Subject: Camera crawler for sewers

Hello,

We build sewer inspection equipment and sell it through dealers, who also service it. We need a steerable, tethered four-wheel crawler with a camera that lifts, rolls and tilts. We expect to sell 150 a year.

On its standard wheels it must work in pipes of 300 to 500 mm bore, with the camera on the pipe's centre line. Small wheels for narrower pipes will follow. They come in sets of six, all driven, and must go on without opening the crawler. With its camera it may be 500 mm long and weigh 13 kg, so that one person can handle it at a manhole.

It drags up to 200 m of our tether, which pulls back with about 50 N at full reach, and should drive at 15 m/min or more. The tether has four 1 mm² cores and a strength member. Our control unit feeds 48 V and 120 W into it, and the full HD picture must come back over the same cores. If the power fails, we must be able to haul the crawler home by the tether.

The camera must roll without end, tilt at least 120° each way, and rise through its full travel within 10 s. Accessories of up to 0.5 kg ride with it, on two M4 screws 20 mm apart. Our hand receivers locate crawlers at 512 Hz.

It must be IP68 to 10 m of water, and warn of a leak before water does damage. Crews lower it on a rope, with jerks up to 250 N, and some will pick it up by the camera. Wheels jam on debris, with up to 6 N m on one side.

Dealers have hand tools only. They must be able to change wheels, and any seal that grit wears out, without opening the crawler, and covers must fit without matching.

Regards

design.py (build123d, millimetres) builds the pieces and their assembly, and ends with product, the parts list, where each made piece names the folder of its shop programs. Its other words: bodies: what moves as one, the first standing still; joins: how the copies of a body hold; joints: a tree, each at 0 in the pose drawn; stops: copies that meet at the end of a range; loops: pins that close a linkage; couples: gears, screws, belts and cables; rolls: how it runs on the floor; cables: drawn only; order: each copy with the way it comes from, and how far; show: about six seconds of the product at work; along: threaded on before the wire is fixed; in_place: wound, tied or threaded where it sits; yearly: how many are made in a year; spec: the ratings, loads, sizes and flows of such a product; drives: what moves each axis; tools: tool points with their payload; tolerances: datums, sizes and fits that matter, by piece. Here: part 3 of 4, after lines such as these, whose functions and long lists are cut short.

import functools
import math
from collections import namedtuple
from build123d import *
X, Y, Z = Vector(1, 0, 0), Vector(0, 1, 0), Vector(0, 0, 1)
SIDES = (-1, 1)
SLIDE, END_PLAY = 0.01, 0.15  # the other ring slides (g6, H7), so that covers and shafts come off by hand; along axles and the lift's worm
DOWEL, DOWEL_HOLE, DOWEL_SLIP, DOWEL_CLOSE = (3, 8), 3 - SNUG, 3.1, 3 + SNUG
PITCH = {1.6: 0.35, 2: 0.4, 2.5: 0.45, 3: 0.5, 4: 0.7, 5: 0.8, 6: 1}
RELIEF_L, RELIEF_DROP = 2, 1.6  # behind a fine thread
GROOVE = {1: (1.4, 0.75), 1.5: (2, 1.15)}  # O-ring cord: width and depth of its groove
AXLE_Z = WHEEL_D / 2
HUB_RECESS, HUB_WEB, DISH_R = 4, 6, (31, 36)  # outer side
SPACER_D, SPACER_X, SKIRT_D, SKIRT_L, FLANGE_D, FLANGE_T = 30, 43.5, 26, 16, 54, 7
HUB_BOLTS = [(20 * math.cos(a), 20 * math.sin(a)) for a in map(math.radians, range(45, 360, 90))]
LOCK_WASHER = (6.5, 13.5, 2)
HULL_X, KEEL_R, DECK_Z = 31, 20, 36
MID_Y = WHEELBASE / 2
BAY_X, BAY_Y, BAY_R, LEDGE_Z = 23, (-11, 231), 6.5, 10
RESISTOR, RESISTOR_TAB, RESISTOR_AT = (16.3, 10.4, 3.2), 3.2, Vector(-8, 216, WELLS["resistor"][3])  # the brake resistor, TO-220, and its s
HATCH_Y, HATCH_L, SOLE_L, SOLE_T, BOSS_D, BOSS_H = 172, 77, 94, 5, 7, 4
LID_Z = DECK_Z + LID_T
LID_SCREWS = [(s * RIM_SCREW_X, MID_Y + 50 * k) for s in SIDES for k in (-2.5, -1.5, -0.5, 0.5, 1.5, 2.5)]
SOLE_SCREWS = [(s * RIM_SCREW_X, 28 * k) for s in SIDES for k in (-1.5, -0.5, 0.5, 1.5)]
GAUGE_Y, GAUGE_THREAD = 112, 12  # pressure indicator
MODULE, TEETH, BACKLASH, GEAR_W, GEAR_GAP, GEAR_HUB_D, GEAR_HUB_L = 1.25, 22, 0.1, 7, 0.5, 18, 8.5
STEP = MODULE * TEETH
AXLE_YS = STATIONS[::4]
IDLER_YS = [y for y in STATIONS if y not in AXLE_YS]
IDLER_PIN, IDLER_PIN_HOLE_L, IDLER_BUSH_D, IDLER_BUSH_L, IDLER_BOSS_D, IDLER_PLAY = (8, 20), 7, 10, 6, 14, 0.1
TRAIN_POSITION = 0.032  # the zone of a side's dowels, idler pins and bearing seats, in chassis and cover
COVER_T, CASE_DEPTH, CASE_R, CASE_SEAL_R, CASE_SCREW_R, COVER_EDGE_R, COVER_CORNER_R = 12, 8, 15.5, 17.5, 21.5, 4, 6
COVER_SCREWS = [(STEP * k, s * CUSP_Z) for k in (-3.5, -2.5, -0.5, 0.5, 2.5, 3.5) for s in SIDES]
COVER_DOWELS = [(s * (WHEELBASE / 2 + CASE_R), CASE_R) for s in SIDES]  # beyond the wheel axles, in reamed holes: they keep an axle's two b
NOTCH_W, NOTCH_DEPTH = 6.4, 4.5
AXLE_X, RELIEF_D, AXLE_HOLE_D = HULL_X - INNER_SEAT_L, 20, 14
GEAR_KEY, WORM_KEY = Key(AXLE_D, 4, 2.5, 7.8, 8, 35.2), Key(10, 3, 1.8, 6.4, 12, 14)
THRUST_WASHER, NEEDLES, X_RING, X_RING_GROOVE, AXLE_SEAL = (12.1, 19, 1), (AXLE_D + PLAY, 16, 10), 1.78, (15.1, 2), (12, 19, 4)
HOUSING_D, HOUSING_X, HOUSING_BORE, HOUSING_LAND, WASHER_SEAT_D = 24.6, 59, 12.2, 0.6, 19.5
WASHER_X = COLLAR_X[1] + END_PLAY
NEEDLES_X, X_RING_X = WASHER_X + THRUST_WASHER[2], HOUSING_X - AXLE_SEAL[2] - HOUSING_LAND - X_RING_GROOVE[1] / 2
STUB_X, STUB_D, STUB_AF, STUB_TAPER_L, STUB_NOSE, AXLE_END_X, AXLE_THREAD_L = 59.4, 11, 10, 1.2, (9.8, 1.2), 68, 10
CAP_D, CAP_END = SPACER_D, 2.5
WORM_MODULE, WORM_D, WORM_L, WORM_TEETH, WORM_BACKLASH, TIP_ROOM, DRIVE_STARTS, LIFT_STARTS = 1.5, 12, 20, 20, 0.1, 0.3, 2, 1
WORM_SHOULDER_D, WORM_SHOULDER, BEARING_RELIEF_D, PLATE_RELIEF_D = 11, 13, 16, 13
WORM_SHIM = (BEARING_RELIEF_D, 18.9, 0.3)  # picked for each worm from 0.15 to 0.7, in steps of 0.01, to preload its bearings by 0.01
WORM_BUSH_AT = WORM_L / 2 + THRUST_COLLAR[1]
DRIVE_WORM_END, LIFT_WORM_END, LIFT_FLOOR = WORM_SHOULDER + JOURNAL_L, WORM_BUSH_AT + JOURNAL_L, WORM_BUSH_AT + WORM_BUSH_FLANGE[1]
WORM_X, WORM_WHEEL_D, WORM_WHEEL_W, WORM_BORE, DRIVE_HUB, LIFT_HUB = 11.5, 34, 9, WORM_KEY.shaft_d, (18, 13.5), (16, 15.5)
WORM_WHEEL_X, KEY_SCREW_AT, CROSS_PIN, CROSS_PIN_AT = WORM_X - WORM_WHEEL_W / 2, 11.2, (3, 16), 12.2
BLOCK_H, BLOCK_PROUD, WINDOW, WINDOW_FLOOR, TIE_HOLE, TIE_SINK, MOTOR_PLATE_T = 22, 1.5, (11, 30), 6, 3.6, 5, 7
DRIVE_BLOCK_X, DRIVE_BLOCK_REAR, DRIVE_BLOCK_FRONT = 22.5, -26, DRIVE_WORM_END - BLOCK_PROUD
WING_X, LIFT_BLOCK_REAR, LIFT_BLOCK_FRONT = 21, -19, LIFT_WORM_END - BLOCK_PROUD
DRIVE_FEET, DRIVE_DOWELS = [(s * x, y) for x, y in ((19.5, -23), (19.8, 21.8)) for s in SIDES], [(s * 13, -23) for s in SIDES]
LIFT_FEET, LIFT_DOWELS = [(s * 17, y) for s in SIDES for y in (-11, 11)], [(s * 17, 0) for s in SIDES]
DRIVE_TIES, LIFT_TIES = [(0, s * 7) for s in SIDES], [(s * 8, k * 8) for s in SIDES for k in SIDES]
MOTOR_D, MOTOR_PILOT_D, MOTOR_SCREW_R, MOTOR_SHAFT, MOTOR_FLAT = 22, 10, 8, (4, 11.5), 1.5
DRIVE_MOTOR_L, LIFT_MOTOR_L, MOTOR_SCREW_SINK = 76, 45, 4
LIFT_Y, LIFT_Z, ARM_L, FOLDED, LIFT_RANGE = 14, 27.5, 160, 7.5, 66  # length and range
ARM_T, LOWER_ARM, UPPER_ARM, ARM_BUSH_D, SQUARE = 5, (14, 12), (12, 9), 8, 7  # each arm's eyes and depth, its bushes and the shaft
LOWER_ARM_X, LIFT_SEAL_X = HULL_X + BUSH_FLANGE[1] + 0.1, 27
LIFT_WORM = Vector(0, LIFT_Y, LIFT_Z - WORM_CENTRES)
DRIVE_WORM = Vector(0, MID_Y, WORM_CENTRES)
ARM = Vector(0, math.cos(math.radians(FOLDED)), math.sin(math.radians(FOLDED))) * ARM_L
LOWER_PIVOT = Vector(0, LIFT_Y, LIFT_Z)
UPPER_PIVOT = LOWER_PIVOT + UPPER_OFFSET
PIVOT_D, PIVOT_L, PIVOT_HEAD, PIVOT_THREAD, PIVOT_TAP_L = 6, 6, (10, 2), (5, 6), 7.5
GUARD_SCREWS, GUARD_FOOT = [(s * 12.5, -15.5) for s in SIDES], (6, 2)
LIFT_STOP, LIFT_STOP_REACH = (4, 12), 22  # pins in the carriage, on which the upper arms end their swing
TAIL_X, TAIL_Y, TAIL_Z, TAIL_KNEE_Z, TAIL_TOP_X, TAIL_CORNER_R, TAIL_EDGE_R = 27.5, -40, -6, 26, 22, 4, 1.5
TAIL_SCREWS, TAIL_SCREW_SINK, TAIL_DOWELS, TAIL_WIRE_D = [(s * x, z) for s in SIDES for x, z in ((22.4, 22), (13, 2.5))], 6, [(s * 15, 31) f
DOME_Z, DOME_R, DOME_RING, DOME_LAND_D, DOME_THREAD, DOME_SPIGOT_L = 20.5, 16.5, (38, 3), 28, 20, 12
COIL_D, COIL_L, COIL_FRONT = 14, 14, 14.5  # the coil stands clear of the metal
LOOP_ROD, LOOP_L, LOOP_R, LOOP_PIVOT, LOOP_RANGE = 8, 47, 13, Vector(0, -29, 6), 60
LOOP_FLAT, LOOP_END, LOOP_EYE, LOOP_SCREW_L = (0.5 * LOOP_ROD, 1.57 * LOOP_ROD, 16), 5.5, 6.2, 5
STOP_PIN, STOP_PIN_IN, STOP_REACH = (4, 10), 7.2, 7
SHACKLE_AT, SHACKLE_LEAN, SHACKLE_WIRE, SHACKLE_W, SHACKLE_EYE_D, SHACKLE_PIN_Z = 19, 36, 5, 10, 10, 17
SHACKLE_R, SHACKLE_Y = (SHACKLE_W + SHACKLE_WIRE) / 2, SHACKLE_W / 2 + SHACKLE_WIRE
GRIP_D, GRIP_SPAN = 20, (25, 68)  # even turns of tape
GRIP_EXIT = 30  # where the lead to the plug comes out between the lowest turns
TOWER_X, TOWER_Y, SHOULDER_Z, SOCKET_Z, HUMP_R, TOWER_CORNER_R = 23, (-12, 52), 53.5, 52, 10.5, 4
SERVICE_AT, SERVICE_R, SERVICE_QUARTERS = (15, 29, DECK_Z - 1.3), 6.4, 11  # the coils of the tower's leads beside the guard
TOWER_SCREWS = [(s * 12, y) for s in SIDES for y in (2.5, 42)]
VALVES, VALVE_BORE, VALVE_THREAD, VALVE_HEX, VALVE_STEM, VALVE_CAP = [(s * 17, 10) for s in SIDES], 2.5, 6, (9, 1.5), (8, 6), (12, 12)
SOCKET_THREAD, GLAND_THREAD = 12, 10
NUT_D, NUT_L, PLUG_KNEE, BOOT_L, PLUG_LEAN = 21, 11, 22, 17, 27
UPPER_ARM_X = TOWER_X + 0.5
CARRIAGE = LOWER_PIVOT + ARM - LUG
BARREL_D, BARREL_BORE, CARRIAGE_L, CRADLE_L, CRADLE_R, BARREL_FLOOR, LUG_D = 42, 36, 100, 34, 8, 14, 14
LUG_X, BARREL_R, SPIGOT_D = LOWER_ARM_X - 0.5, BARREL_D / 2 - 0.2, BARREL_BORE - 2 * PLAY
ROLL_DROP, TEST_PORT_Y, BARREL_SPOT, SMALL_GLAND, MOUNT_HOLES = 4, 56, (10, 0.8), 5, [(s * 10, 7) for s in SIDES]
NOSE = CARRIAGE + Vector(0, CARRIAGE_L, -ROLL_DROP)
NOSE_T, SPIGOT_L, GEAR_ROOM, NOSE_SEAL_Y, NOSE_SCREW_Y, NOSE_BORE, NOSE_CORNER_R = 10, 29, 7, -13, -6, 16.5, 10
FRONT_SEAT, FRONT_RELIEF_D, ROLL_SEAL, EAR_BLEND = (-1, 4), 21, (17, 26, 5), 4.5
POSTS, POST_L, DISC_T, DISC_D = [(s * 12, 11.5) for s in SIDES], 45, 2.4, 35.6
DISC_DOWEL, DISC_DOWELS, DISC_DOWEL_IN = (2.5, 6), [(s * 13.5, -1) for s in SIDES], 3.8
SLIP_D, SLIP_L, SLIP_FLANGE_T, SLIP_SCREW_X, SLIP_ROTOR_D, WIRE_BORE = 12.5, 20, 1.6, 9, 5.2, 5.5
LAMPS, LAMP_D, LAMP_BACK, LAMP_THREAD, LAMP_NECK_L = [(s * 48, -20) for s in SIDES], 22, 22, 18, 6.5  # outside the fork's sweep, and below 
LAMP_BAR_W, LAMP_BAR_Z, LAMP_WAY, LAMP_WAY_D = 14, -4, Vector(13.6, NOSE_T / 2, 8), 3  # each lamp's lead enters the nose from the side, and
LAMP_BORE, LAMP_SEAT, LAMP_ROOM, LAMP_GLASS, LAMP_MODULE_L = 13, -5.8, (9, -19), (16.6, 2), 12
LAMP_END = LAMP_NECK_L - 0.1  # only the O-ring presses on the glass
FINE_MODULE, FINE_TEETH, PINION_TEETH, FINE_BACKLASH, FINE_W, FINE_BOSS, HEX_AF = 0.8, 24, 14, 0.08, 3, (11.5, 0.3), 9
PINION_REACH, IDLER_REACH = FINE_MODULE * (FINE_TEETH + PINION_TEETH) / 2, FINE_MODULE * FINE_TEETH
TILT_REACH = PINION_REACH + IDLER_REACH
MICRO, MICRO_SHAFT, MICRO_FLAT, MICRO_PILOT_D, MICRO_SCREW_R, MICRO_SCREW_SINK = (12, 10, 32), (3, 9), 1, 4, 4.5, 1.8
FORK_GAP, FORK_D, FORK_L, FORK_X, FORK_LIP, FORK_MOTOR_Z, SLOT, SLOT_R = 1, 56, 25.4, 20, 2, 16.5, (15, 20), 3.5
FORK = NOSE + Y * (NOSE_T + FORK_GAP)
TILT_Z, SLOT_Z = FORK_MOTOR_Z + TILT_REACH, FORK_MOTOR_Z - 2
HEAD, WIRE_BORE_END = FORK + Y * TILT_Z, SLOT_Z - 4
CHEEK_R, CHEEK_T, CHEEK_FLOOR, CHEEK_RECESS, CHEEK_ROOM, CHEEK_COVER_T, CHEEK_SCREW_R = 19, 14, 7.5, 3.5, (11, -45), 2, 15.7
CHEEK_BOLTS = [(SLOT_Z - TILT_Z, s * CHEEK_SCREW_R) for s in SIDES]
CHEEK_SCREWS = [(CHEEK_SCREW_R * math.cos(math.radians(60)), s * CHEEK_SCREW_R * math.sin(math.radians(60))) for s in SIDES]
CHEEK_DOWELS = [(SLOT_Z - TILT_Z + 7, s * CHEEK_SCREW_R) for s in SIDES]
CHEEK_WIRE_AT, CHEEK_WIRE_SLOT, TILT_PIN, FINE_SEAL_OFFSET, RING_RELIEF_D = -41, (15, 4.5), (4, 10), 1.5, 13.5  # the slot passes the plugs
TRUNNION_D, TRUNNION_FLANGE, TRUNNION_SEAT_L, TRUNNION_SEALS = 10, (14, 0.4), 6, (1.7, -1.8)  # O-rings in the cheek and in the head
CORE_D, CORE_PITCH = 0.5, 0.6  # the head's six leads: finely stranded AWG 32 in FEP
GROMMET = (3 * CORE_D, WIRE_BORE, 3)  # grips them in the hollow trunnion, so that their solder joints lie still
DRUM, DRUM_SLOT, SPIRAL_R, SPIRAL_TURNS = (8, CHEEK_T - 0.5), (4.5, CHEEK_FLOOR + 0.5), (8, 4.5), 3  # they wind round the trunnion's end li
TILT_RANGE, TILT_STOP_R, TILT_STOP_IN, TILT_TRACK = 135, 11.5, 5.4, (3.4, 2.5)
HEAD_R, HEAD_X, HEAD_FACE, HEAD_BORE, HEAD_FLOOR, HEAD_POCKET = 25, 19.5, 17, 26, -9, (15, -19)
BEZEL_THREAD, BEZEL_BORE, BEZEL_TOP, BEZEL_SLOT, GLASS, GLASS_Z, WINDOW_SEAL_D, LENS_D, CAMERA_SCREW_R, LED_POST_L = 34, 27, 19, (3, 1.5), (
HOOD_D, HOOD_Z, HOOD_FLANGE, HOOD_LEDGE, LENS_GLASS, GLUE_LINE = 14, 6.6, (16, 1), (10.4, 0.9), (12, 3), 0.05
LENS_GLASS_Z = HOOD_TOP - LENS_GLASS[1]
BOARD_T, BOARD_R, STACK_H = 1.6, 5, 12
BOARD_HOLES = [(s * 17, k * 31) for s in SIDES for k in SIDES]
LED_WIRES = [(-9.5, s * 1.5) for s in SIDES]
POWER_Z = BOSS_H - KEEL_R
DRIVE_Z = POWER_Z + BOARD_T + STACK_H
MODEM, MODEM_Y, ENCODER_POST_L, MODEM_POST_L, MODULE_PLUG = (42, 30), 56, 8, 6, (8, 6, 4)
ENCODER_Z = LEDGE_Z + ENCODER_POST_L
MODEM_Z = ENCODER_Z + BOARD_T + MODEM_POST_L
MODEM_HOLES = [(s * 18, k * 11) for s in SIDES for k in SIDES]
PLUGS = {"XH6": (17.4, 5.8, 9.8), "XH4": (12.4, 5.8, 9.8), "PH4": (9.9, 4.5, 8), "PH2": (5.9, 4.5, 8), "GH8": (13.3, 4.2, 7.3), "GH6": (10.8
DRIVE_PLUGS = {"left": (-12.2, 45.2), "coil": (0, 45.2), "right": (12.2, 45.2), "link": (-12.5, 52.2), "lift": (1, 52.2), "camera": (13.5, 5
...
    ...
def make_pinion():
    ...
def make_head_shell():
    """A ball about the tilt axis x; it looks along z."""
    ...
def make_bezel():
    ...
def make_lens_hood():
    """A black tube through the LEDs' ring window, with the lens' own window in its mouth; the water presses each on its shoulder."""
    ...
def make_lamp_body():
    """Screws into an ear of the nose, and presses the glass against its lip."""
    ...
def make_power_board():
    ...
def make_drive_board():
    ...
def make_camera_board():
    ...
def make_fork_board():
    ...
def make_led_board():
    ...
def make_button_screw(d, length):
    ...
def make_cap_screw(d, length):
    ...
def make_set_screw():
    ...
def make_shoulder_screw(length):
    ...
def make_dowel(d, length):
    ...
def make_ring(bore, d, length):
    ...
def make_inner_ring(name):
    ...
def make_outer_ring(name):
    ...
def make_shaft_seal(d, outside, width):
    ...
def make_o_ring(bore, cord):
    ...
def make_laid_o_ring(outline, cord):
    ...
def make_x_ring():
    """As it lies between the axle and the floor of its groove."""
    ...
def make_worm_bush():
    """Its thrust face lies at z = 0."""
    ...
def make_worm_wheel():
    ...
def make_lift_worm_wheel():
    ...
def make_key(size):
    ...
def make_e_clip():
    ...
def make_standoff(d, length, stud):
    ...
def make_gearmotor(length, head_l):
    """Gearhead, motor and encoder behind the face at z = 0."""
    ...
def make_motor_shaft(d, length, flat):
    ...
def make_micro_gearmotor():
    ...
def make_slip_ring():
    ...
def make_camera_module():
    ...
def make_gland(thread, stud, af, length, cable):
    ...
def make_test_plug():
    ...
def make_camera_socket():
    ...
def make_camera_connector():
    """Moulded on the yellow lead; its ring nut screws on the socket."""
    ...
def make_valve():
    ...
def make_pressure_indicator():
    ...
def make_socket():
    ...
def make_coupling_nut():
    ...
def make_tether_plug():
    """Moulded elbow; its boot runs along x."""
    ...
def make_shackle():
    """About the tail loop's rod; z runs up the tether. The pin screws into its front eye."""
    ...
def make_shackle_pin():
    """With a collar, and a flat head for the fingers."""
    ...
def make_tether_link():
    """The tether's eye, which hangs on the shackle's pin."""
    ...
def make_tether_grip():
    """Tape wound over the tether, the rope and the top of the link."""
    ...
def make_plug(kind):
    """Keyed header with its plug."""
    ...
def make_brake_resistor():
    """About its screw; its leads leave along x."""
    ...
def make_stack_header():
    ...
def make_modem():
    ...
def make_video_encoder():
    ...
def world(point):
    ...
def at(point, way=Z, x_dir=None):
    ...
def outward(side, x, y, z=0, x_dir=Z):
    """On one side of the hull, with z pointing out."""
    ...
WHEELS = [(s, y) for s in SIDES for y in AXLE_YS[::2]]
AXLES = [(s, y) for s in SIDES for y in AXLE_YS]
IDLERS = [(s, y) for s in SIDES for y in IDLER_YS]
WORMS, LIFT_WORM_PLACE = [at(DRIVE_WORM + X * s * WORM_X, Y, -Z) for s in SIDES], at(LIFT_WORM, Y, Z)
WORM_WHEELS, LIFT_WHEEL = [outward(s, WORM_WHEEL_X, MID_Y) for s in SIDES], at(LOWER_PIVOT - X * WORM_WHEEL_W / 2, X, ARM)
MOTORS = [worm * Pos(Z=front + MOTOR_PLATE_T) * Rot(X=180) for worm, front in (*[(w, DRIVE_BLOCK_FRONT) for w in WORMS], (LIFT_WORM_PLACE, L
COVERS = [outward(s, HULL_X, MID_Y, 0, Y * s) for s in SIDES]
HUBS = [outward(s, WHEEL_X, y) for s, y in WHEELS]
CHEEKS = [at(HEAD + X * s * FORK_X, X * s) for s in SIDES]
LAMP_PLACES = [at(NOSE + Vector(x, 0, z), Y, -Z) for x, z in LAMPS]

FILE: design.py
EYES = [(s, point + X * s * x) for s in SIDES for point, x in ((UPPER_PIVOT, TOWER_X), (UPPER_PIVOT + ARM, TOWER_X), (LOWER_PIVOT + ARM, LUG_X))]
DISC = at(NOSE - Y * SPIGOT_L, -Y)
DISC_BACK = at(NOSE - Y * (SPIGOT_L + DISC_T), Y)
CAMERA_BOARD = at(NOSE + Vector(0, CAMERA_BOARD_Y, ROLL_DROP), -Y)
MICRO_MOTORS = [at(NOSE + Vector(0, -SPIGOT_L - DISC_T, PINION_REACH), Y), CHEEKS[1] * Pos(-TILT_REACH, 0, CHEEK_RECESS) * Rot(Z=90)]
CAMERA_GEARS = [at(NOSE + Y * (GEAR_ROOM - SPIGOT_L), -Y), CHEEKS[1] * Pos(Z=CHEEK_FLOOR)]
PINIONS = [CAMERA_GEARS[0] * Pos(0, PINION_REACH, FINE_BOSS[1]), CAMERA_GEARS[1] * Pos(-TILT_REACH, 0, FINE_BOSS[1])]
LOOK = at(HEAD, Y)
SOCKET = at((0, TOWER_Y[0], SOCKET_Z), -Y, Z.rotate(Axis.Y, PLUG_LEAN))
UP_TETHER = Z.rotate(Axis.Y, SHACKLE_LEAN)
TETHER = at(LOOP_PIVOT + Vector(SHACKLE_AT, -LOOP_L, 0), UP_TETHER, X.rotate(Axis.Y, SHACKLE_LEAN))
DOME = at((0, TAIL_Y, DOME_Z), -Y)
FLIP = Rot(X=180)
GAUGE = at((0, GAUGE_Y, LID_Z))
VALVE_PLACES = [at((x, y, SHOULDER_Z)) for x, y in VALVES]
LEAD_GLAND, CAMERA_SOCKET = at((0, TOWER_Y[1], SOCKET_Z), Y), at(CARRIAGE - Z * ROLL_DROP, -Y)
TEST_PORT = at(CARRIAGE + Vector(BARREL_SPOT[1] - BARREL_R, TEST_PORT_Y, 0), -X)
LAMP_GLANDS = [at(NOSE + Vector(s * BARREL_R, LAMP_WAY.Y, LAMP_WAY.Z), X * s, Z) for s in SIDES] + [p * Pos(Z=-LAMP_BACK) * FLIP for p in LAMP_PLACES]
FORK_BOARD_PLACE = CHEEKS[0] * Pos(FORK_BOARD_AT, 0, CHEEK_FLOOR + BOARD_WASHER[2])
SUNK = {cord: depth / 2 for cord, (_, depth) in GROOVE.items()}


def drive_plug(name):
    return at((DRIVE_PLUGS[name][0], HATCH_Y + DRIVE_PLUGS[name][1], DRIVE_Z + BOARD_T))


def lying(kind):
    """Lays a plug on its side, so that its wires come along the board from -y."""
    _, deep, high = PLUGS[kind]
    return Pos(0, high / 2, BOARD_T + deep / 2) * Rot(X=90)


def camera_plug(name):
    return CAMERA_BOARD * Pos(*CAMERA_PLUGS[name]) * (Rot(Z=180) * lying("GH8") if name == "lead" else FLIP)


def fork_plug(name):
    x, y, turn = FORK_PLUGS[name]
    return FORK_BOARD_PLACE * Pos(x, y) * Rot(Z=turn) * lying("SH6")


if __name__ == "__main__":
    def each(piece, places):
        return [place * piece for place in places]

    def seals(thread, cord, places):
        return each(make_o_ring(thread, cord), [place * Pos(Z=SUNK[cord]) for place in places])

    web = HUB_RECESS + HUB_WEB
    assembly = Compound(children=[
        at((0, 0, 0)) * make_chassis(),  # Chassis-1
        at(Z * DECK_Z) * make_top_plate(),  # Top plate-1
        at(Z * (DECK_Z + SUNK[1.5])) * make_laid_o_ring(bay_seal, 1.5),  # Top seal-1
        *each(make_button_screw(3, 10), [at((x, y, LID_Z)) for x, y in LID_SCREWS]),  # Top screw
        GAUGE * make_pressure_indicator(),  # Pressure indicator-1
        at((0, HATCH_Y, -KEEL_R)) * make_bottom_plate(),  # Bottom plate-1
        at((0, HATCH_Y, -KEEL_R - SUNK[1.5])) * make_laid_o_ring(hatch_seal, 1.5),  # Bottom seal-1
        *each(make_button_screw(3, 10), [at((x, HATCH_Y + y, -KEEL_R - SOLE_T), -Z) for x, y in SOLE_SCREWS]),  # Bottom screw
        *each(make_gear_cover(), COVERS),  # Gear cover
        *each(make_laid_o_ring(case_seal, 1.5), [c * Pos(Z=SUNK[1.5]) for c in COVERS]),  # Cover seal
        *each(make_cap_screw(3, 12), [c * Pos(x, y, COVER_T - NOTCH_DEPTH) for c in COVERS for x, y in COVER_SCREWS]),  # Cover screw
        *each(make_dowel(*DOWEL), [c * Pos(x, y, -4.4) for c in COVERS for x, y in COVER_DOWELS]),  # Cover dowel
        *each(make_ring(*THRUST_WASHER), [outward(s, WASHER_X, y) for s, y in AXLES]),  # Thrust washer
        *each(make_ring(*NEEDLES), [outward(s, NEEDLES_X, y) for s, y in AXLES]),  # Needle bearing
        *each(make_x_ring(), [outward(s, X_RING_X, y) for s, y in AXLES]),  # Gas seal
        *each(make_shaft_seal(*AXLE_SEAL), [outward(s, HOUSING_X, y) * FLIP for s, y in AXLES]),  # Axle seal
        *each(make_outer_ring("6901"), [outward(s, AXLE_X, y) for s, y in AXLES]),  # Hull bearing outer
        *each(make_inner_ring("6901"), [outward(s, AXLE_X, y) for s, y in AXLES]),  # Hull bearing inner
        *each(make_wheel_axle(), [outward(s, 0, y) for s, y in WHEELS]),  # Wheel axle
        *each(make_middle_axle(), [outward(s, 0, MID_Y) for s in SIDES]),  # Middle axle
        *each(make_axle_gear(), [outward(s, HULL_X, y) for s, y in AXLES]),  # Axle gear
        *each(make_key(GEAR_KEY), [outward(s, GEAR_KEY.x, y) for s, y in AXLES]),  # Gear key
        *each(make_idler_gear(), [outward(s, HULL_X, y) * Rot(Z=round(y / STEP) % 2 * 180 / TEETH) for s, y in IDLERS]),  # Idler gear
        *each(make_ring(IDLER_PIN[0] + 0.04, IDLER_BUSH_D, IDLER_BUSH_L), [outward(s, HULL_X + (CASE_DEPTH - IDLER_BUSH_L) / 2, y) for s, y in IDLERS]),  # Idler bush
        *each(make_dowel(*IDLER_PIN), [outward(s, HULL_X + 0.6 - IDLER_PIN_HOLE_L, y) for s, y in IDLERS]),  # Idler pin
        *each(make_spacer(), [outward(s, SPACER_X, y) for s, y in WHEELS]),  # Spacer
        *each(make_hub(), HUBS),  # Hub
        *each(make_tyre(), HUBS),  # Tyre
        *each(make_button_screw(4, 12), [h * Pos(x, y, web) for h in HUBS for x, y in HUB_BOLTS]),  # Hub screw
        *each(make_ring(*LOCK_WASHER), [h * Pos(Z=web) for h in HUBS]),  # Wheel washer
        *each(make_button_screw(6, 25), [h * Pos(Z=web + LOCK_WASHER[2]) for h in HUBS]),  # Wheel bolt
        *each(make_axle_cap(), [outward(s, SPACER_X, MID_Y) for s in SIDES]),  # Axle cap
        *each(make_button_screw(6, 10), [outward(s, AXLE_END_X + CAP_END, MID_Y) for s in SIDES]),  # Cap bolt
        *each(make_worm(), WORMS),  # Worm
        *each(make_worm_wheel(), WORM_WHEELS),  # Worm wheel
        *each(make_key(WORM_KEY), [outward(s, WORM_KEY.x, MID_Y) for s in SIDES]),  # Worm wheel key
        *each(make_set_screw(), [w * Pos(WORM_BORE / 2 - WORM_KEY.seat + WORM_KEY.width + 3, 0, KEY_SCREW_AT) * Rot(Y=90) for w in WORM_WHEELS]),  # Worm wheel screw
        *each(make_outer_ring("719/8"), [w * Pos(Z=z) for w in WORMS for z in (-DRIVE_WORM_END, WORM_SHOULDER)]),  # Worm bearing outer
        *each(make_inner_ring("719/8"), [w * Pos(Z=z) for w in WORMS for z in (-DRIVE_WORM_END, WORM_SHOULDER)]),  # Worm bearing inner
        *each(make_ring(*WORM_SHIM), [w * Pos(Z=DRIVE_WORM_END) for w in WORMS]),  # Worm shim
        LIFT_WORM_PLACE * make_lift_worm(),  # Lift worm-1
        LIFT_WHEEL * make_lift_worm_wheel(),  # Lift worm wheel-1
        LIFT_WHEEL * Pos(0, CROSS_PIN[1] / 2, CROSS_PIN_AT) * Rot(X=90) * make_dowel(*CROSS_PIN),  # Cross pin-1
        *each(make_thrust_collar(), [at(LIFT_WORM + Y * s * WORM_L / 2, Y * s) for s in SIDES]),  # Thrust collar

        *each(make_worm_bush(), [at(LIFT_WORM - Y * WORM_BUSH_AT, -Y), at(LIFT_WORM + Y * (WORM_BUSH_AT + END_PLAY), Y)]),  # Worm bush
        at(DRIVE_WORM) * make_drive_block(),  # Drive block-1
        at(LIFT_WORM) * make_lift_block(),  # Lift block-1
        at(LOWER_PIVOT) * make_wheel_guard(),  # Wheel guard-1
        *each(make_button_screw(2.5, 6), [at(LIFT_WORM + Vector(x, y, BLOCK_H / 2 + GUARD_FOOT[1])) for x, y in GUARD_SCREWS]),  # Guard screw
        at(DRIVE_WORM + Y * DRIVE_BLOCK_FRONT, Y) * make_drive_motor_plate(),  # Drive motor plate-1
        at(LIFT_WORM + Y * LIFT_BLOCK_FRONT, Y) * make_lift_motor_plate(),  # Lift motor plate-1
        *each(make_gearmotor(DRIVE_MOTOR_L, 24), MOTORS[:2]),  # Drive motor
        *each(make_motor_shaft(*MOTOR_SHAFT, MOTOR_FLAT), MOTORS[:2]),  # Drive motor shaft
        MOTORS[2] * make_gearmotor(LIFT_MOTOR_L, 22),  # Lift motor-1
        MOTORS[2] * make_motor_shaft(*MOTOR_SHAFT, MOTOR_FLAT),  # Lift motor shaft-1
        *each(make_cap_screw(2, 6), [m * Pos(s * MOTOR_SCREW_R, 0, MOTOR_PLATE_T - MOTOR_SCREW_SINK) for m in MOTORS for s in SIDES]),  # Motor screw
        *each(make_cap_screw(3, 45), [at(DRIVE_WORM + Vector(x, DRIVE_BLOCK_REAR + TIE_SINK, z), -Y) for x, z in DRIVE_TIES]),  # Drive tie screw
        *each(make_cap_screw(3, 40), [at(LIFT_WORM + Vector(x, LIFT_BLOCK_REAR, z), -Y) for x, z in LIFT_TIES]),  # Lift tie screw
        *each(make_cap_screw(3, 30), [at(DRIVE_WORM + Vector(x, y, BLOCK_H / 2)) for x, y in DRIVE_FEET]),  # Drive block screw
        *each(make_cap_screw(3, 12), [at(LIFT_WORM + Vector(x, y, BLOCK_H / 2)) for x, y in LIFT_FEET]),  # Lift block screw
        *each(make_dowel(*DOWEL), [at((x, y0 + y, LEDGE_Z - 4.9)) for y0, dowels in ((MID_Y, DRIVE_DOWELS), (LIFT_WORM.Y, LIFT_DOWELS)) for x, y in dowels]),  # Block dowel
        at((0, HATCH_Y, POWER_Z)) * make_power_board(),  # Power board-1
        at((RESISTOR_PLUG[0], HATCH_Y + RESISTOR_PLUG[1], POWER_Z + BOARD_T)) * make_plug("PH2"),  # Resistor plug-1
        at(RESISTOR_AT) * make_brake_resistor(),  # Brake resistor-1
        at(RESISTOR_AT + Z * RESISTOR[2]) * make_button_screw(3, 8),  # Resistor screw-1
        at((0, HATCH_Y, DRIVE_Z)) * make_drive_board(),  # Drive board-1
        at((STACK_AT[0], HATCH_Y + STACK_AT[1], POWER_Z + BOARD_T)) * make_stack_header(),  # Stacking header-1
        *each(make_standoff(3, STACK_H, 6), [at((x, HATCH_Y + y, POWER_Z + BOARD_T)) for x, y in BOARD_HOLES]),  # Board standoff
        *each(make_button_screw(3, 6), [at((x, HATCH_Y + y, DRIVE_Z + BOARD_T)) for x, y in BOARD_HOLES] + [at((x, MODEM_Y + y, MODEM_Z + BOARD_T)) for x, y in MODEM_HOLES]),  # Board screw
        *each(make_plug("XH6"), map(drive_plug, ("left", "right"))),  # Motor plug
        drive_plug("link") * make_plug("XH4"),  # Link plug-1
        drive_plug("camera") * make_plug("PH4"),  # Camera plug-1
        drive_plug("coil") * make_plug("SH2"),  # Coil plug-1
        drive_plug("lift") * make_plug("GH6"),  # Lift plug-1
        at((0, MODEM_Y, ENCODER_Z)) * make_video_encoder(),  # Video encoder-1
        *each(make_standoff(3, ENCODER_POST_L, 5), [at((x, MODEM_Y + y, LEDGE_Z)) for x, y in MODEM_HOLES]),  # Encoder standoff
        at((0, MODEM_Y, MODEM_Z)) * make_modem(),  # Modem-1
        *each(make_standoff(3, MODEM_POST_L, 5), [at((x, MODEM_Y + y, ENCODER_Z + BOARD_T)) for x, y in MODEM_HOLES]),  # Modem standoff
        at((0, 0, 0)) * make_tail_block(),  # Tail block-1
        at((0, -KEEL_R - SUNK[1.5], DOME_Z), Y) * make_o_ring(TAIL_WIRE_D + 4, 1.5),  # Tail seal-1
        *each(make_dowel(*DOWEL), [at((x, 4.4 - KEEL_R, z), -Y) for x, z in TAIL_DOWELS]),  # Tail dowel
        *each(make_cap_screw(3, 20), [at((x, TAIL_Y + TAIL_SCREW_SINK, z), -Y) for x, z in TAIL_SCREWS]),  # Tail screw
        DOME * make_dome(),  # Dome-1
        DOME * make_dome_ring(),  # Dome ring-1
        DOME * Pos(Z=-SUNK[1.5]) * make_o_ring(DOME_THREAD + 3, 1.5),  # Dome seal-1
        DOME * Pos(Z=COIL_FRONT - COIL_L) * make_ring(0, COIL_D - 0.2, COIL_L),  # Locating coil-1
        at(LOOP_PIVOT) * make_tail_loop(),  # Tail loop-1
        *each(make_shoulder_screw(LOOP_SCREW_L), [at(LOOP_PIVOT + X * s * TAIL_X, X * s) for s in SIDES]),  # Loop screw
        *each(make_dowel(*STOP_PIN), [at(p, X * s) for s in SIDES for p in stop_pins(s * (TAIL_X - STOP_PIN_IN))]),  # Stop pin
        TETHER * make_shackle(),  # Shackle-1
        TETHER * facing((0, -SHACKLE_Y, SHACKLE_PIN_Z), -Y) * make_shackle_pin(),  # Shackle pin-1
        TETHER * make_tether_link(),  # Tether link-1
        TETHER * make_tether_grip(),  # Tether grip-1
        at((0, 0, 0)) * make_tower(),  # Tower-1
        at(Z * (LID_Z + SUNK[1.5])) * make_laid_o_ring(tower_seal, 1.5),  # Tower seal-1
        *each(make_button_screw(4, 10), [at((x, y, DECK_Z), -Z) for x, y in TOWER_SCREWS]),  # Tower screw
        VALVE_PLACES[0] * make_valve(),  # Fill valve-1
        VALVE_PLACES[1] * make_valve(),  # Relief valve-1
        *seals(VALVE_THREAD, 1, VALVE_PLACES),  # Valve seal
        *each(make_valve_cap(), [v * Pos(Z=VALVE_HEX[1]) for v in VALVE_PLACES]),  # Valve cap
        SOCKET * make_socket(),  # Tether socket-1
        *seals(SOCKET_THREAD, 1.5, [GAUGE, SOCKET]),  # Port seal
        SOCKET * make_coupling_nut(),  # Coupling nut-1
        SOCKET * make_tether_plug(),  # Tether plug-1
        LEAD_GLAND * make_gland(GLAND_THREAD, 6, 14, 13, 4.2),  # Lead gland-1
        CAMERA_SOCKET * make_camera_socket(),  # Camera socket-1
        CAMERA_SOCKET * make_camera_connector(),  # Camera connector-1
        *seals(GLAND_THREAD, 1, [LEAD_GLAND, CAMERA_SOCKET]),  # Lead gland seal
        at(LOWER_PIVOT, X, ARM) * make_lift_shaft(),  # Lift shaft-1
        *each(make_lift_bush(), [outward(s, HULL_X, LIFT_Y, LIFT_Z) for s in SIDES]),  # Lift bush
        *each(make_o_ring(WORM_BORE - GROOVE[1][1] - 1, 1), [outward(s, LIFT_SEAL_X, LIFT_Y, LIFT_Z) for s in SIDES] + [c * Pos(Z=z) for z in TRUNNION_SEALS for c in CHEEKS]),  # Shaft O-ring
        *each(make_lower_arm(), [outward(s, LOWER_ARM_X, LIFT_Y, LIFT_Z, ARM) for s in SIDES]),  # Lower arm
        *each(make_ring(4.3, 12, 1), [outward(s, LOWER_ARM_X + ARM_T, LIFT_Y, LIFT_Z) for s in SIDES]),  # Arm washer
        *each(make_button_screw(4, 8), [outward(s, LOWER_ARM_X + ARM_T + 1, LIFT_Y, LIFT_Z) for s in SIDES]),  # Arm screw
        *each(make_upper_arm(), [at(UPPER_PIVOT + X * s * UPPER_ARM_X, X * s, ARM) for s in SIDES]),  # Upper arm
        *each(make_ring(PIVOT_D + 0.02, ARM_BUSH_D, PIVOT_L - 0.2), [at(p, X * s) * Pos(Z=0.1) for s, p in EYES]),  # Arm bush
        *each(make_shoulder_screw(PIVOT_L), [at(p, X * s) for s, p in EYES]),  # Pivot screw
        at(CARRIAGE) * make_carriage(),  # Carriage-1
        *each(make_dowel(*LIFT_STOP), [at(CARRIAGE + lift_stop() + X * s * (TOWER_X - STOP_PIN_IN), X * s) for s in SIDES]),  # Lift stop
        TEST_PORT * make_test_plug(),  # Test plug-1
        *seals(SMALL_GLAND, 1, [TEST_PORT]),  # Test plug seal
        at(NOSE) * make_nose(),  # Nose-1
        at(NOSE + Vector(0, NOSE_SEAL_Y, ROLL_DROP), Y) * make_o_ring(BARREL_BORE - GROOVE[1.5][1] - 1.5, 1.5),  # Nose seal-1
        *each(make_button_screw(3, 8), [at(NOSE + Vector(s * (BARREL_R - BARREL_SPOT[1]), NOSE_SCREW_Y, ROLL_DROP), X * s) for s in SIDES]),  # Nose screw
        *each(make_gland(SMALL_GLAND, 3, 8, 8, 2.4), LAMP_GLANDS),  # Lamp gland
        *seals(SMALL_GLAND, 1, LAMP_GLANDS),  # Lamp gland seal
        *each(make_lamp_body(), LAMP_PLACES),  # Lamp body
        *each(make_ring(0, LAMP_BORE - 0.1, LAMP_MODULE_L), [p * Pos(Z=LAMP_SEAT) for p in LAMP_PLACES]),  # Lamp module
        *each(make_o_ring(LAMP_BORE, 1), [p * Pos(Z=LAMP_NECK_L - SUNK[1]) for p in LAMP_PLACES]),  # Lamp seal
        *each(make_ring(0, *LAMP_GLASS), [p * Pos(Z=LAMP_NECK_L) for p in LAMP_PLACES]),  # Lamp glass
        at(NOSE + Y * FRONT_SEAT[0], Y) * make_outer_ring("6802"),  # Front roll bearing outer-1
        at(NOSE + Y * FRONT_SEAT[0], Y) * make_inner_ring("6802"),  # Front roll bearing inner-1
        at(NOSE + Y * (GEAR_ROOM - SPIGOT_L), Y) * make_outer_ring("6800"),  # Rear roll bearing outer-1
        at(NOSE + Y * (GEAR_ROOM - SPIGOT_L), Y) * make_inner_ring("6800"),  # Rear roll bearing inner-1
        at(NOSE + Y * (FRONT_SEAT[1] + 0.5 + ROLL_SEAL[2]), -Y) * make_shaft_seal(*ROLL_SEAL),  # Roll seal-1
        DISC * make_motor_disc(),  # Motor disc-1
        *each(make_dowel(*DISC_DOWEL), [DISC * Pos(x, z, -DISC_DOWEL_IN) for x, z in DISC_DOWELS]),  # Disc dowel
        DISC_BACK * make_slip_ring(),  # Slip ring-1
        DISC_BACK * Pos(Z=DISC_T - 8) * make_ring(0, SLIP_ROTOR_D, 13),  # Slip ring rotor-1
        *each(make_cap_screw(2, 4), [DISC * Pos(s * SLIP_SCREW_X, 0, DISC_T + SLIP_FLANGE_T) for s in SIDES]),  # Slip ring screw
        *each(make_standoff(2.5, POST_L, 6), [DISC * Pos(x, z, DISC_T) for x, z in POSTS]),  # Camera standoff
        CAMERA_BOARD * make_camera_board(),  # Camera board-1
        *each(make_button_screw(2.5, 6), [CAMERA_BOARD * Pos(x, z - ROLL_DROP, BOARD_T) for x, z in POSTS]),  # Camera board screw
        camera_plug("lead") * make_plug("GH8"),  # Lead plug-1
        camera_plug("roll") * make_plug("SH6"),  # Roll plug-1
        camera_plug("slip") * make_plug("SH12"),  # Slip ring plug-1
        *each(make_plug("SH2"), map(camera_plug, ("left", "right"))),  # Lamp plug
        *each(make_micro_gearmotor(), MICRO_MOTORS),  # Camera motor
        *each(make_motor_shaft(*MICRO_SHAFT, MICRO_FLAT), [MICRO_MOTORS[0], MICRO_MOTORS[1] * Rot(Z=-90)]),  # Camera motor shaft
        *each(make_cap_screw(1.6, 4), [m * Pos(s * MICRO_SCREW_R, 0, t) for m, t in zip(MICRO_MOTORS, (DISC_T, CHEEK_FLOOR - CHEEK_RECESS - MICRO_SCREW_SINK)) for s in SIDES]),  # Camera motor screw
        *each(make_pinion(), PINIONS),  # Pinion
        *each(make_camera_gear(), CAMERA_GEARS),  # Camera gear
        *each(make_e_clip(), [g * Pos(Z=FINE_BOSS[1] + FINE_W + 0.1) * Rot(Z=turn) for g, turn in zip(CAMERA_GEARS, (-90, 0))]),  # Gear clip
        at(FORK, Y) * make_fork_hub(),  # Fork hub-1
        at(FORK, Y) * make_roll_sleeve(),  # Roll sleeve-1
        *each(make_dowel(*DOWEL), [c * Pos(x, y, -4.4) for c in CHEEKS for x, y in CHEEK_DOWELS]),  # Cheek dowel
        *each(make_cheek(), CHEEKS),  # Cheek
        *each(make_laid_o_ring(slot_seal, 1), [c * Pos(SLOT_Z - TILT_Z, 0, -SUNK[1]) for c in CHEEKS]),  # Fork seal
        *each(make_laid_o_ring(cheek_seal, 1), [c * Pos(Z=CHEEK_T - SUNK[1]) for c in CHEEKS]),  # Cheek seal
        *each(make_cheek_cover(), [c * Pos(Z=CHEEK_T) for c in CHEEKS]),  # Cheek cover
        *each(make_button_screw(3, 25), [c * Pos(x, y, CHEEK_T + CHEEK_COVER_T) for c in CHEEKS for x, y in CHEEK_BOLTS]),  # Cheek bolt
        *each(make_button_screw(3, 8), [c * Pos(x, y, CHEEK_T + CHEEK_COVER_T) for c in CHEEKS for x, y in CHEEK_SCREWS]),  # Cheek screw
        *each(make_outer_ring("6700"), [c * Pos(Z=CHEEK_RECESS) for c in CHEEKS]),  # Tilt bearing outer
        *each(make_inner_ring("6700"), [c * Pos(Z=CHEEK_RECESS) for c in CHEEKS]),  # Tilt bearing inner
        CHEEKS[1] * Pos(-IDLER_REACH, 0, CHEEK_T - 0.2 - TILT_PIN[1]) * make_dowel(*TILT_PIN),  # Tilt pin-1
        CHEEKS[1] * Pos(-IDLER_REACH, 0, CHEEK_FLOOR + 0.1) * Rot(Z=180 / FINE_TEETH) * make_tilt_idler(),  # Tilt idler-1
        FORK_BOARD_PLACE * make_fork_board(),  # Fork board-1
        *each(make_ring(*BOARD_WASHER), [FORK_BOARD_PLACE * Pos(x, y, -BOARD_WASHER[2]) for x, y in FORK_BOARD_HOLES]),  # Fork board washer
        FORK_BOARD_PLACE * Pos(*FORK_BOARD_HOLES[0], BOARD_T) * make_cap_screw(2, 4),  # Fork board screw-1
        FORK_BOARD_PLACE * Pos(Z=BOARD_T) * make_lead_clamp(),  # Lead clamp-1
        *each(make_cap_screw(2, 6), [FORK_BOARD_PLACE * Pos(x, y, BOARD_T + CLAMP[2]) for x, y in CLAMP_HOLES]),  # Lead clamp screw
        fork_plug("rotor") * make_plug("SH12"),  # Rotor plug-1
        fork_plug("tilt") * make_plug("SH6"),  # Fork plug-1
        fork_plug("head") * make_plug("SH7"),  # Head plug-1
        CHEEKS[0] * make_wire_trunnion(),  # Wire trunnion-1
        CHEEKS[0] * Pos(Z=HEAD_X - FORK_X - TRUNNION_SEAT_L) * make_ring(*GROMMET),  # Grommet-1
        CHEEKS[1] * make_drive_trunnion(),  # Drive trunnion-1
        LOOK * make_head_shell(),  # Head shell-1
        *each(make_dowel(*DOWEL), [at(HEAD + Vector(s * (HEAD_X - TILT_STOP_IN), -TILT_STOP_R, 0), X * s) for s in SIDES]),  # Tilt stop pin
        LOOK * make_camera_module(),  # Camera module-1
        *each(make_standoff(2, LED_POST_L, 5), [LOOK * Pos(0, s * CAMERA_SCREW_R, HEAD_FLOOR + BOARD_T) for s in SIDES]),  # LED standoff
        LOOK * Pos(Z=HEAD_FLOOR + BOARD_T + LED_POST_L) * make_led_board(),  # LED board-1
        *each(make_cap_screw(2, 5), [LOOK * Pos(0, s * CAMERA_SCREW_R, HEAD_FLOOR + 2 * BOARD_T + LED_POST_L) for s in SIDES]),  # LED board screw
        LOOK * Pos(Z=GLASS_Z - SUNK[1.5]) * make_o_ring(WINDOW_SEAL_D, 1.5),  # Window seal-1
        LOOK * Pos(Z=GLASS_Z) * make_ring(HOOD_D + 2 * GLUE_LINE, *GLASS),  # LED window-1
        LOOK * make_lens_hood(),  # Lens hood-1
        LOOK * Pos(Z=LENS_GLASS_Z) * make_ring(0, *LENS_GLASS),  # Window-1
        LOOK * make_bezel(),  # Bezel-1
    ])


def copies(name, *numbers):
    return [f"{name}-{n}" for n in numbers]


def upto(name, count, first=1):
    return copies(name, *range(first, first + count))


def pairs(these, those, how):
    return [[a, b, how] for a, b in zip(these, those if isinstance(those, list) else [those] * len(these))]


def made(name, material, finish, **more):
    return {name: {"folder": name.lower().replace(" ", "_"), "material": material, "finish": finish, **more}}


def bought(name, what, **more):
    return {name: {"bought": what, **more}}


def thread(male, d, pitch, z0, z1, x=0, y=0):
    return {"male": male, "d": d, "pitch": pitch, "from": [x, y, z0], "to": [x, y, z1]}


def standoff(name, d, length, stud):
    return bought(name, f"hex standoff M{d} x {length}, male-female", material="brass C360", finish="nickel", threads=[thread(True, d, PITCH[d], 0, -stud), thread(False, d, PITCH[d], length, max(length - 6, 1))])


def shoulder_screw(name, length):
    d, thread_l = PIVOT_THREAD
    return bought(name, f"low-head shoulder screw {PIVOT_D} x {length}, M{d}, with locking patch", material=MARINE, finish="stainless steel", threads=[thread(True, d, PITCH[d], 0, -thread_l)])


def hard_pin(name, size):
    return bought(name, f"hardened dowel pin ISO 8734 {size[0]} x {size[1]}", material="bearing steel 100Cr6", finish="steel")


def o_ring(name, size):
    return bought(name, f"O-ring {size} NBR 70", material="rubber NBR", finish="black rubber")


def bearing(name, what, **more):
    return {**bought(f"{name} outer", what, **more), **bought(f"{name} inner", what, **more)}


def motor(name, what, grams, screw, screw_r, depth):
    holes_in_face = [thread(False, screw, PITCH[screw], 0, -depth, s * screw_r) for s in SIDES]
    return {**bought(name, what, grams=grams, finish="steel", threads=holes_in_face), **bought(f"{name} shaft", what, finish="steel")}


def connector(name, what):
    return bought(name, what, material="PA6", finish="white plastic")


def hinge(name, on, moves, point, axis, **more):
    return {"name": name, "type": "hinge", "on": on, "moves": moves, "at": list(world(point)), "axis": list(axis), **more}


def put(names, way, travel=30, **more):
    return {"put": [names] if isinstance(names, str) else names, "from": list(way), "travel": travel, **more}


def group(name, *steps):
    return {"group": name, "steps": [{"put": [steps[0]] if isinstance(steps[0], str) else steps[0]}, *steps[1:]]}


def rings(name, number):
    return [f"{name} outer-{number}", f"{name} inner-{number}"]


def cable(d, colour, *points):
    """Each point is (body, place on the hull, heading)."""
    return {"d": d, "finish": f"{colour} rubber", "through": [[body, list(world(p)), list(Vector(way).normalized())] for body, p, way in points]}


def on(body, *points, origin=(0, 0, 0)):
    return [(body, Vector(origin) + Vector(p), way) for p, way in points]


ALUMINIUM, STAINLESS, MARINE, BRASS, BRONZE, GEAR_STEEL = "aluminium 6061-T6", "stainless steel 303", "stainless steel 316", "brass C360", "phosphor bronze", "alloy steel 42CrMo4"
HARD_STAINLESS, WORM_STEEL = "stainless steel 420", "case-hardening steel 16MnCr5"
BLUE, RED, DARK, PALE = "#3434a8 anodised", "#c8101e anodised", "#232326 anodised", "#d6d6d2 anodised"
HAND = {-1: "left", 1: "right"}
TETHER_SET = "underwater connector pair M12, 4 pole 60 V 8 A, with moulded elbow plug"
CAMERA_SET = "underwater connector pair M10, 8 pole 30 V 2 A: bulkhead socket with leads, and moulded plug"
SLIP_RING = "capsule slip ring 12.5 mm, 12 ways 2 A"


def train_holes(place, *sizes):
    """The holes of one side for dowels, idler pins and bearings, each as (diameter, a depth within it); place turns the hull's y and z and a depth into a point of the piece."""
    patterns = [(MID_Y + y, z) for y, z in COVER_DOWELS], [(y, 0) for y in IDLER_YS], [(y, 0) for y in AXLE_YS]
    return [{"at": place(y, z, depth), "d": d, "size": "H7", "position": TRAIN_POSITION} for (d, depth), points in zip(sizes, patterns) for y, z in points]


def station(side, k):
    """The body and the gear at place k of a side train, counted from the rear."""
    right = side > 0
    if k % 4:
        return f"{HAND[side]} idler {k - k // 4}", f"Idler gear-{k - k // 4 + 6 * right}"
    return f"{HAND[side]} {('wheels', 'middle axle', 'front wheel')[k // 4]}", f"Axle gear-{k // 4 + 1 + 3 * right}"


def axle_of(n):
    """The shaft of axle n, 1 to 6."""
    return f"Middle axle-{(n + 1) // 3}" if n % 3 == 2 else f"Wheel axle-{wheel_of(n)}"


def wheel_of(n):
    return n - (n + 1) // 3


def axle_body(n):
    shared = [axle_of(n), *[f"{name}-{n}" for name in ("Axle gear", "Gear key", "Hull bearing inner")]]
    if n % 3 == 2:
        return shared + [f"{name}-{(n + 1) // 3}" for name in ("Worm wheel", "Worm wheel key", "Worm wheel screw", "Axle cap", "Cap bolt")]
    w = wheel_of(n)
    return shared + [f"{name}-{w}" for name in ("Spacer", "Hub", "Tyre", "Wheel washer", "Wheel bolt")] + upto("Hub screw", 4, 4 * w - 3)


def worm_body(n):
    return [f"Worm-{n}", f"Drive motor shaft-{n}", *upto("Worm bearing inner", 2, 2 * n - 1)]


def side_steps(side):
    """Axles, gears and cover of one side; the lip seals go in last, from outside."""
    right, out = side > 0, X * side
    axles, idlers = range(1 + 3 * right, 4 + 3 * right), 1 + 6 * right
    steps = [put(upto("Idler pin", 6, idlers) + upto("Cover dowel", 2, 1 + 2 * right) + [f"Lift bush-{1 + right}"], out)]
    for n in axles:
        worm_key = [put(f"Worm wheel key-{1 + right}", Z)] * (n % 3 == 2)
        steps += [group(f"axle {n}", axle_of(n), put(f"Gear key-{n}", Z), put(f"Axle gear-{n}", -out, 40), put(rings("Hull bearing", n), -out), *worm_key), put(f"@axle {n}", out, 40)]
    for n in range(idlers, idlers + 6):
        steps += [group(f"idler {n}", f"Idler gear-{n}", put(f"Idler bush-{n}", out, 15)), put(f"@idler {n}", out, 15)]
    cover = group(f"{HAND[side]} cover", f"Gear cover-{1 + right}", put(copies("Gas seal", *axles), out), put(copies("Needle bearing", *axles), -out), put(copies("Thrust washer", *axles), -out), put(f"Cover seal-{1 + right}", -out))
    return steps + [cover, put(f"@{HAND[side]} cover", out, 60), put(upto("Cover screw", 12, 1 + 12 * right), out), put(copies("Axle seal", *axles), out)]


def fitting_steps(fitting, seal, way, travel=30):
    """A fitting takes its O-ring before it goes in."""
    name = fitting.lower().replace("-", " ")
    return [group(name, fitting, put(seal, -way, 15)), put(f"@{name}", way, travel)]


def worm_steps(n):
    return [group(f"worm {n}", f"Worm-{n}", put(rings("Worm bearing", 2 * n - 1), -Y), put(rings("Worm bearing", 2 * n), Y)), put(f"@worm {n}", Y, 45)]


def wheel_steps(w):
    out = X * WHEELS[w - 1][0]
    wheel = group(f"wheel {w}", f"Hub-{w}", put(f"Tyre-{w}", out, 40), put(f"Spacer-{w}", -out), put(upto("Hub screw", 4, 4 * w - 3), out))
    return [wheel, put(f"@wheel {w}", out, 45), put(f"Wheel washer-{w}", out), put(f"Wheel bolt-{w}", out, 40)]


def lamp_steps(n):
    lamp = group(f"lamp {n}", f"Lamp body-{n}", *fitting_steps(f"Lamp gland-{n + 2}", f"Lamp gland seal-{n + 2}", -Y), put(f"Lamp module-{n}", Y), put(f"Lamp seal-{n}", Y))
    return [put(f"Lamp glass-{n}", -Y), lamp, put(f"@lamp {n}", -Y, 20)]


def cheek_steps(n, *gearing):
    out = X * SIDES[n - 1]
    cheek = group(f"cheek {n}", f"Cheek-{n}", put(rings("Tilt bearing", n), out), *gearing)
    return [put(f"Fork seal-{n}", out), put(upto("Cheek dowel", 2, 2 * n - 1), out), cheek, put(f"@cheek {n}", out, 45)]


def lane(x, y0, plug, d, pin_x=0):
    """Along the underside of the top plate, over the worm block and the motors, and down to a plug of the drive board."""
    px, py = DRIVE_PLUGS[plug][0] + pin_x, DRIVE_PLUGS[plug][1]
    top, bend, kind = DECK_Z - 2, 3.2 * d, {"link": "XH4", "camera": "PH4", "lift": "GH6", "coil": "SH2"}[plug]
    return [((x, y0, top), Y), ((x, 150, top), Y), ((px, HATCH_Y + py - bend, top), Y), ((px, HATCH_Y + py, top - bend), -Z), ((px, HATCH_Y + py, DRIVE_Z + BOARD_T + PLUGS[kind][2]), -Z)]


def lamp_lead(side, swing, rise):
    """From a lamp in an arch to the gland in the nose's side, and back through the spigot to the camera board."""
    (x, z), way = LAMPS[1], LAMP_WAY
    sided = lambda x, y, z: (side * x, y, z)
    points = [((x, LAMP_SEAT, z), -Y), ((x, -LAMP_BACK - 9, z), -Y), (((x + swing) / 2, -LAMP_BACK - 17, z + 7), (swing - x, 0, 12)), ((swing, -LAMP_BACK - 6, z + 18), (0, 1, 0.8)), ((46, -4, rise), (-0.6, 1, 0)),
              ((BARREL_R + 9, way.Y, way.Z), -X), ((way.X + 5.4, way.Y, way.Z), -X), ((way.X, way.Y - 5.4, way.Z), -Y), ((way.X, -SPIGOT_L - DISC_T - 2, way.Z), -Y),
              ((CAMERA_PLUGS["right"][0], CAMERA_BOARD_Y + 6.2, CAMERA_PLUGS["right"][1] + ROLL_DROP), -Y)]
    return cable(1.8, "black", *on("carriage", *[(sided(*p), sided(*heading)) for p, heading in points], origin=NOSE))


def module_plug(plugs, name, z):
    """The mouth of a plug of the modem or the video encoder."""
    x, edge = plugs[name]
    return Vector(x, MODEM_Y + edge * MODEM[1] / 2, z + BOARD_T + MODULE_PLUG[2] / 2)

def service_lead(colour, y, way, mouth):
    """From a fitting at y down the tower's duct, and through a heat-set coil beside the wheel guard to its plug. The coil gives 110 mm when the deck comes off."""
    side, (middle_x, middle_y, top), r = math.copysign(1, mouth.X), SERVICE_AT, SERVICE_R
    x, front = side * 1.3, middle_y + r
    duct = [((x, y, SOCKET_Z), way), (Vector(x, front, SOCKET_Z) - way * r, way), ((x, front, SOCKET_Z - r), -Z), ((x, front, top + r), -Z), ((x + side * r, front, top), X * side)]
    drop = (top - mouth.Z + 0.5) / SERVICE_QUARTERS
    coil = [((side * (middle_x + r * math.sin(a)), middle_y + r * math.cos(a), top - k * drop), (side * math.cos(a), -math.sin(a), -drop / (r * math.pi / 2) * (0 < k < SERVICE_QUARTERS)))
            for k in range(SERVICE_QUARTERS + 1) for a in [k * math.pi / 2]]
    return cable(2, colour, *on("hull", *duct, *coil, (mouth, Y)))


def resistor_lead(side):
    """From a pin of the brake resistor over the edge of the power board, and down into its plug."""
    pin, bend = RESISTOR_AT + Vector(RESISTOR[0] - RESISTOR_TAB, side * 2.5, RESISTOR[2] / 2), 3.2
    mouth = Vector(RESISTOR_PLUG[0] + side, HATCH_Y + RESISTOR_PLUG[1], POWER_Z + BOARD_T + PLUGS["PH2"][2])
    return cable(1, "red", *on("hull", (pin, (1, 0, 0.3)), (mouth + Vector(0, bend, bend), -Y), (mouth, -Z)))


def head_lead(k, colour, angle, end):
    """Core k of six: from its plug under the clamp, in a spiral to the drum, and through trunnion and grommet, in which it lies at this angle."""
    x, y, _ = FORK_PLUGS["head"]
    _, plug_h, plug_l = PLUGS["SH7"]
    lane_y, floor, (outer, inner) = y + 2.5 - k, CHEEK_FLOOR + BOARD_WASHER[2] + BOARD_T, SPIRAL_R
    level, quarters, down_x = floor + CORE_D / 2 + k * CORE_PITCH, 4 * SPIRAL_TURNS, 0.4 - k * (CORE_D + 0.05)
    round_axis = lambda r, turn, z: (Vector(r, 0, z).rotate(Axis.Z, turn), Y.rotate(Axis.Z, turn))
    spiral = [round_axis(outer + (inner - outer) * q / quarters, 90 * (q - 1), level) for q in range(quarters + 1)]
    fixed = [((FORK_BOARD_AT + x + plug_l / 2, lane_y + HEAD_PLUG_PITCH / 2, floor + plug_h / 2), X), *[((FORK_BOARD_AT + CLAMP_X + s * CLAMP[0] / 2, lane_y, floor + CLAMP_GROOVE[1] / 2), X) for s in SIDES],
             ((-6.2, 0.6 * lane_y - 3.4, level - 0.35 * k), (1, -0.2 * (lane_y + outer), 0.1 * k)), *spiral[:quarters // 2]]
    turning = [*spiral[quarters // 2:], round_axis(inner, -35, level), ((2.1, 0.6, level), -X), ((down_x + 1.6, 0.6, level), -X), ((down_x, 0.6, level - 1.6), -Z), ((down_x, 0.6 * (-1) ** k, CHEEK_RECESS), -Z),
               *[(round_axis(CORE_D, angle, HEAD_X - FORK_X - TRUNNION_SEAT_L + z)[0], -Z) for z in (GROMMET[2], 0)]]
    in_cheek = lambda points: [((CHEEKS[0] * Pos(p)).position - Z * AXLE_Z, (CHEEKS[0] * Pos(way)).position - CHEEKS[0].position) for p, way in points]
    return cable(CORE_D, colour, *on("fork", *in_cheek(fixed)), *on("head", *in_cheek(turning)), *on("head", end, origin=HEAD))


def fork_mouth(name, spread=0):
    """The mouth of a plug of the fork board, from the fork's root."""
    return (fork_plug(name) * Pos(spread, 0, PLUGS["SH6"][2] - 0.1)).position - world(FORK)


def twine(place, d, start, rise):
    """Three turns round a taped bundle of diameter d."""
    turns = [place * Rot(Z=90 * k) * Pos(d / 2 + 0.5, 0, start + rise * k) for k in range(13)]
    return cable(1, "white", *on("tether", *[(turn.position - Z * AXLE_Z, turn.y_axis.direction + turn.z_axis.direction * (rise / d)) for turn in turns]))


GRIP_TOP, GRIP_FOOT, ARCH_FOOT, BOOT = [(place * Pos(p)).position - Z * AXLE_Z for place, p in (
    (TETHER, Z * GRIP_SPAN[1]), (TETHER, Z * GRIP_SPAN[0]), (TETHER, Vector(0, GRIP_D / 2 - 1, GRIP_EXIT)), (SOCKET, Vector(BOOT_L, 0, PLUG_KNEE)))]
UP_BOOT = Z.rotate(Axis.Y, PLUG_LEAN)
WIRE_X, WIRE_Y = fork_mouth("rotor").X, TILT_Z + CHEEK_WIRE_AT
PIGTAIL_Y, PIGTAIL_R = CARRIAGE_L + CAMERA_BOARD_Y - BOARD_T - PLUGS["GH8"][1] / 2, 15.5
CAMERA_PADS = [((LED_WIRES[0][0], HEAD_FLOOR + BOARD_T, z), -Y) for z in (-1.5, -0.5, 0.5, 1.5)]
LED_PADS = [((x, HEAD_FLOOR + BOARD_T + LED_POST_L, -y), Y) for x, y in LED_WIRES]
# As they lie in the plug: 12 V and return of the LEDs, 12 V and return of the camera, and the video pair
HEAD_WIRES = [("orange", 30, LED_PADS[1]), ("grey", 330, LED_PADS[0]), ("red", 90, CAMERA_PADS[0]), ("black", 270, CAMERA_PADS[3]), ("blue", 150, CAMERA_PADS[1]), ("white", 210, CAMERA_PADS[2])]

product = {
    "name": "Pipe inspection crawler",
    "yearly": 150,
    "pieces": {
        **made("Chassis", "stainless steel 304", "blackened steel"),
        **made("Tail block", ALUMINIUM, BLUE, threads=[{"male": False, "d": DOME_THREAD, "pitch": 1, "from": [0, TAIL_Y, DOME_Z], "to": [0, TAIL_Y + DOME_SPIGOT_L + 1.5, DOME_Z]}]),
        **made("Top plate", ALUMINIUM, PALE), **made("Bottom plate", ALUMINIUM, DARK), **made("Gear cover", BRASS, "#2a2a2e nickel"),
        **made("Wheel axle", HARD_STAINLESS, "stainless steel"), **made("Middle axle", HARD_STAINLESS, "stainless steel"),
        **made("Axle gear", GEAR_STEEL, "blackened steel"), **made("Idler gear", GEAR_STEEL, "blackened steel"),
        **made("Spacer", ALUMINIUM, RED), **made("Hub", ALUMINIUM, DARK), **made("Tyre", "rubber NBR", "black rubber"), **made("Axle cap", ALUMINIUM, DARK),
        **made("Worm", WORM_STEEL, "steel"), **made("Lift worm", WORM_STEEL, "steel"), **made("Thrust collar", GEAR_STEEL, "steel"),
        **made("Drive block", ALUMINIUM, "aluminium"), **made("Lift block", ALUMINIUM, "aluminium"), **made("Drive motor plate", ALUMINIUM, "aluminium"), **made("Lift motor plate", ALUMINIUM, "aluminium"),
        **made("Dome", "PVC", "#3434a8 plastic", threads=[thread(True, DOME_THREAD, 1, -RELIEF_L, -DOME_SPIGOT_L)]), **made("Dome ring", ALUMINIUM, PALE), **made("Tail loop", MARINE, "stainless steel"),
        **made("Tower", ALUMINIUM, PALE), **made("Valve cap", ALUMINIUM, "#6262d8 anodised"),
        **made("Lift shaft", HARD_STAINLESS, "stainless steel"), **made("Lift bush", BRONZE, "bronze"), **made("Lower arm", ALUMINIUM, BLUE), **made("Upper arm", ALUMINIUM, BLUE),
        **made("Carriage", ALUMINIUM, PALE), **made("Nose", ALUMINIUM, PALE, threads=[{"male": False, "d": LAMP_THREAD, "pitch": 1, "from": [x, 0, z], "to": [x, LAMP_NECK_L, z]} for x, z in LAMPS]), **made("Motor disc", ALUMINIUM, "aluminium"),
        **made("Lamp body", ALUMINIUM, BLUE, threads=[thread(True, LAMP_THREAD, 1, LAMP_END, RELIEF_L)]),
        **made("Fork hub", STAINLESS, "stainless steel"), **made("Roll sleeve", HARD_STAINLESS, "stainless steel"), **made("Cheek", STAINLESS, "stainless steel"), **made("Cheek cover", MARINE, "stainless steel"),
        **made("Drive trunnion", STAINLESS, "stainless steel"), **made("Wire trunnion", STAINLESS, "stainless steel"),
        **made("Camera gear", BRASS, "brass"), **made("Tilt idler", BRONZE, "bronze"), **made("Pinion", STAINLESS, "stainless steel"),
        **made("Head shell", ALUMINIUM, DARK, threads=[thread(False, BEZEL_THREAD, 1, HEAD_FACE, GLASS_Z + GLASS[1] - 1)]), **made("Bezel", STAINLESS, "stainless steel", threads=[thread(True, BEZEL_THREAD, 1, HEAD_FACE, GLASS_Z + GLASS[1])]),
        **made("Power board", "FR4", "green"), **made("Drive board", "FR4", "green"), **made("Camera board", "FR4", "green"), **made("Fork board", "FR4", "green"), **made("LED board", "FR4", "white"),
        **made("Wheel guard", "PA12", "grey plastic"), **made("Lead clamp", ALUMINIUM, "aluminium"), **made("Lens hood", ALUMINIUM, DARK),

        **motor("Drive motor", "planetary gear motor 22 mm, 24 V 30 W graphite brushes, 20:1, with Hall encoder", 150, 2, MOTOR_SCREW_R, 4),
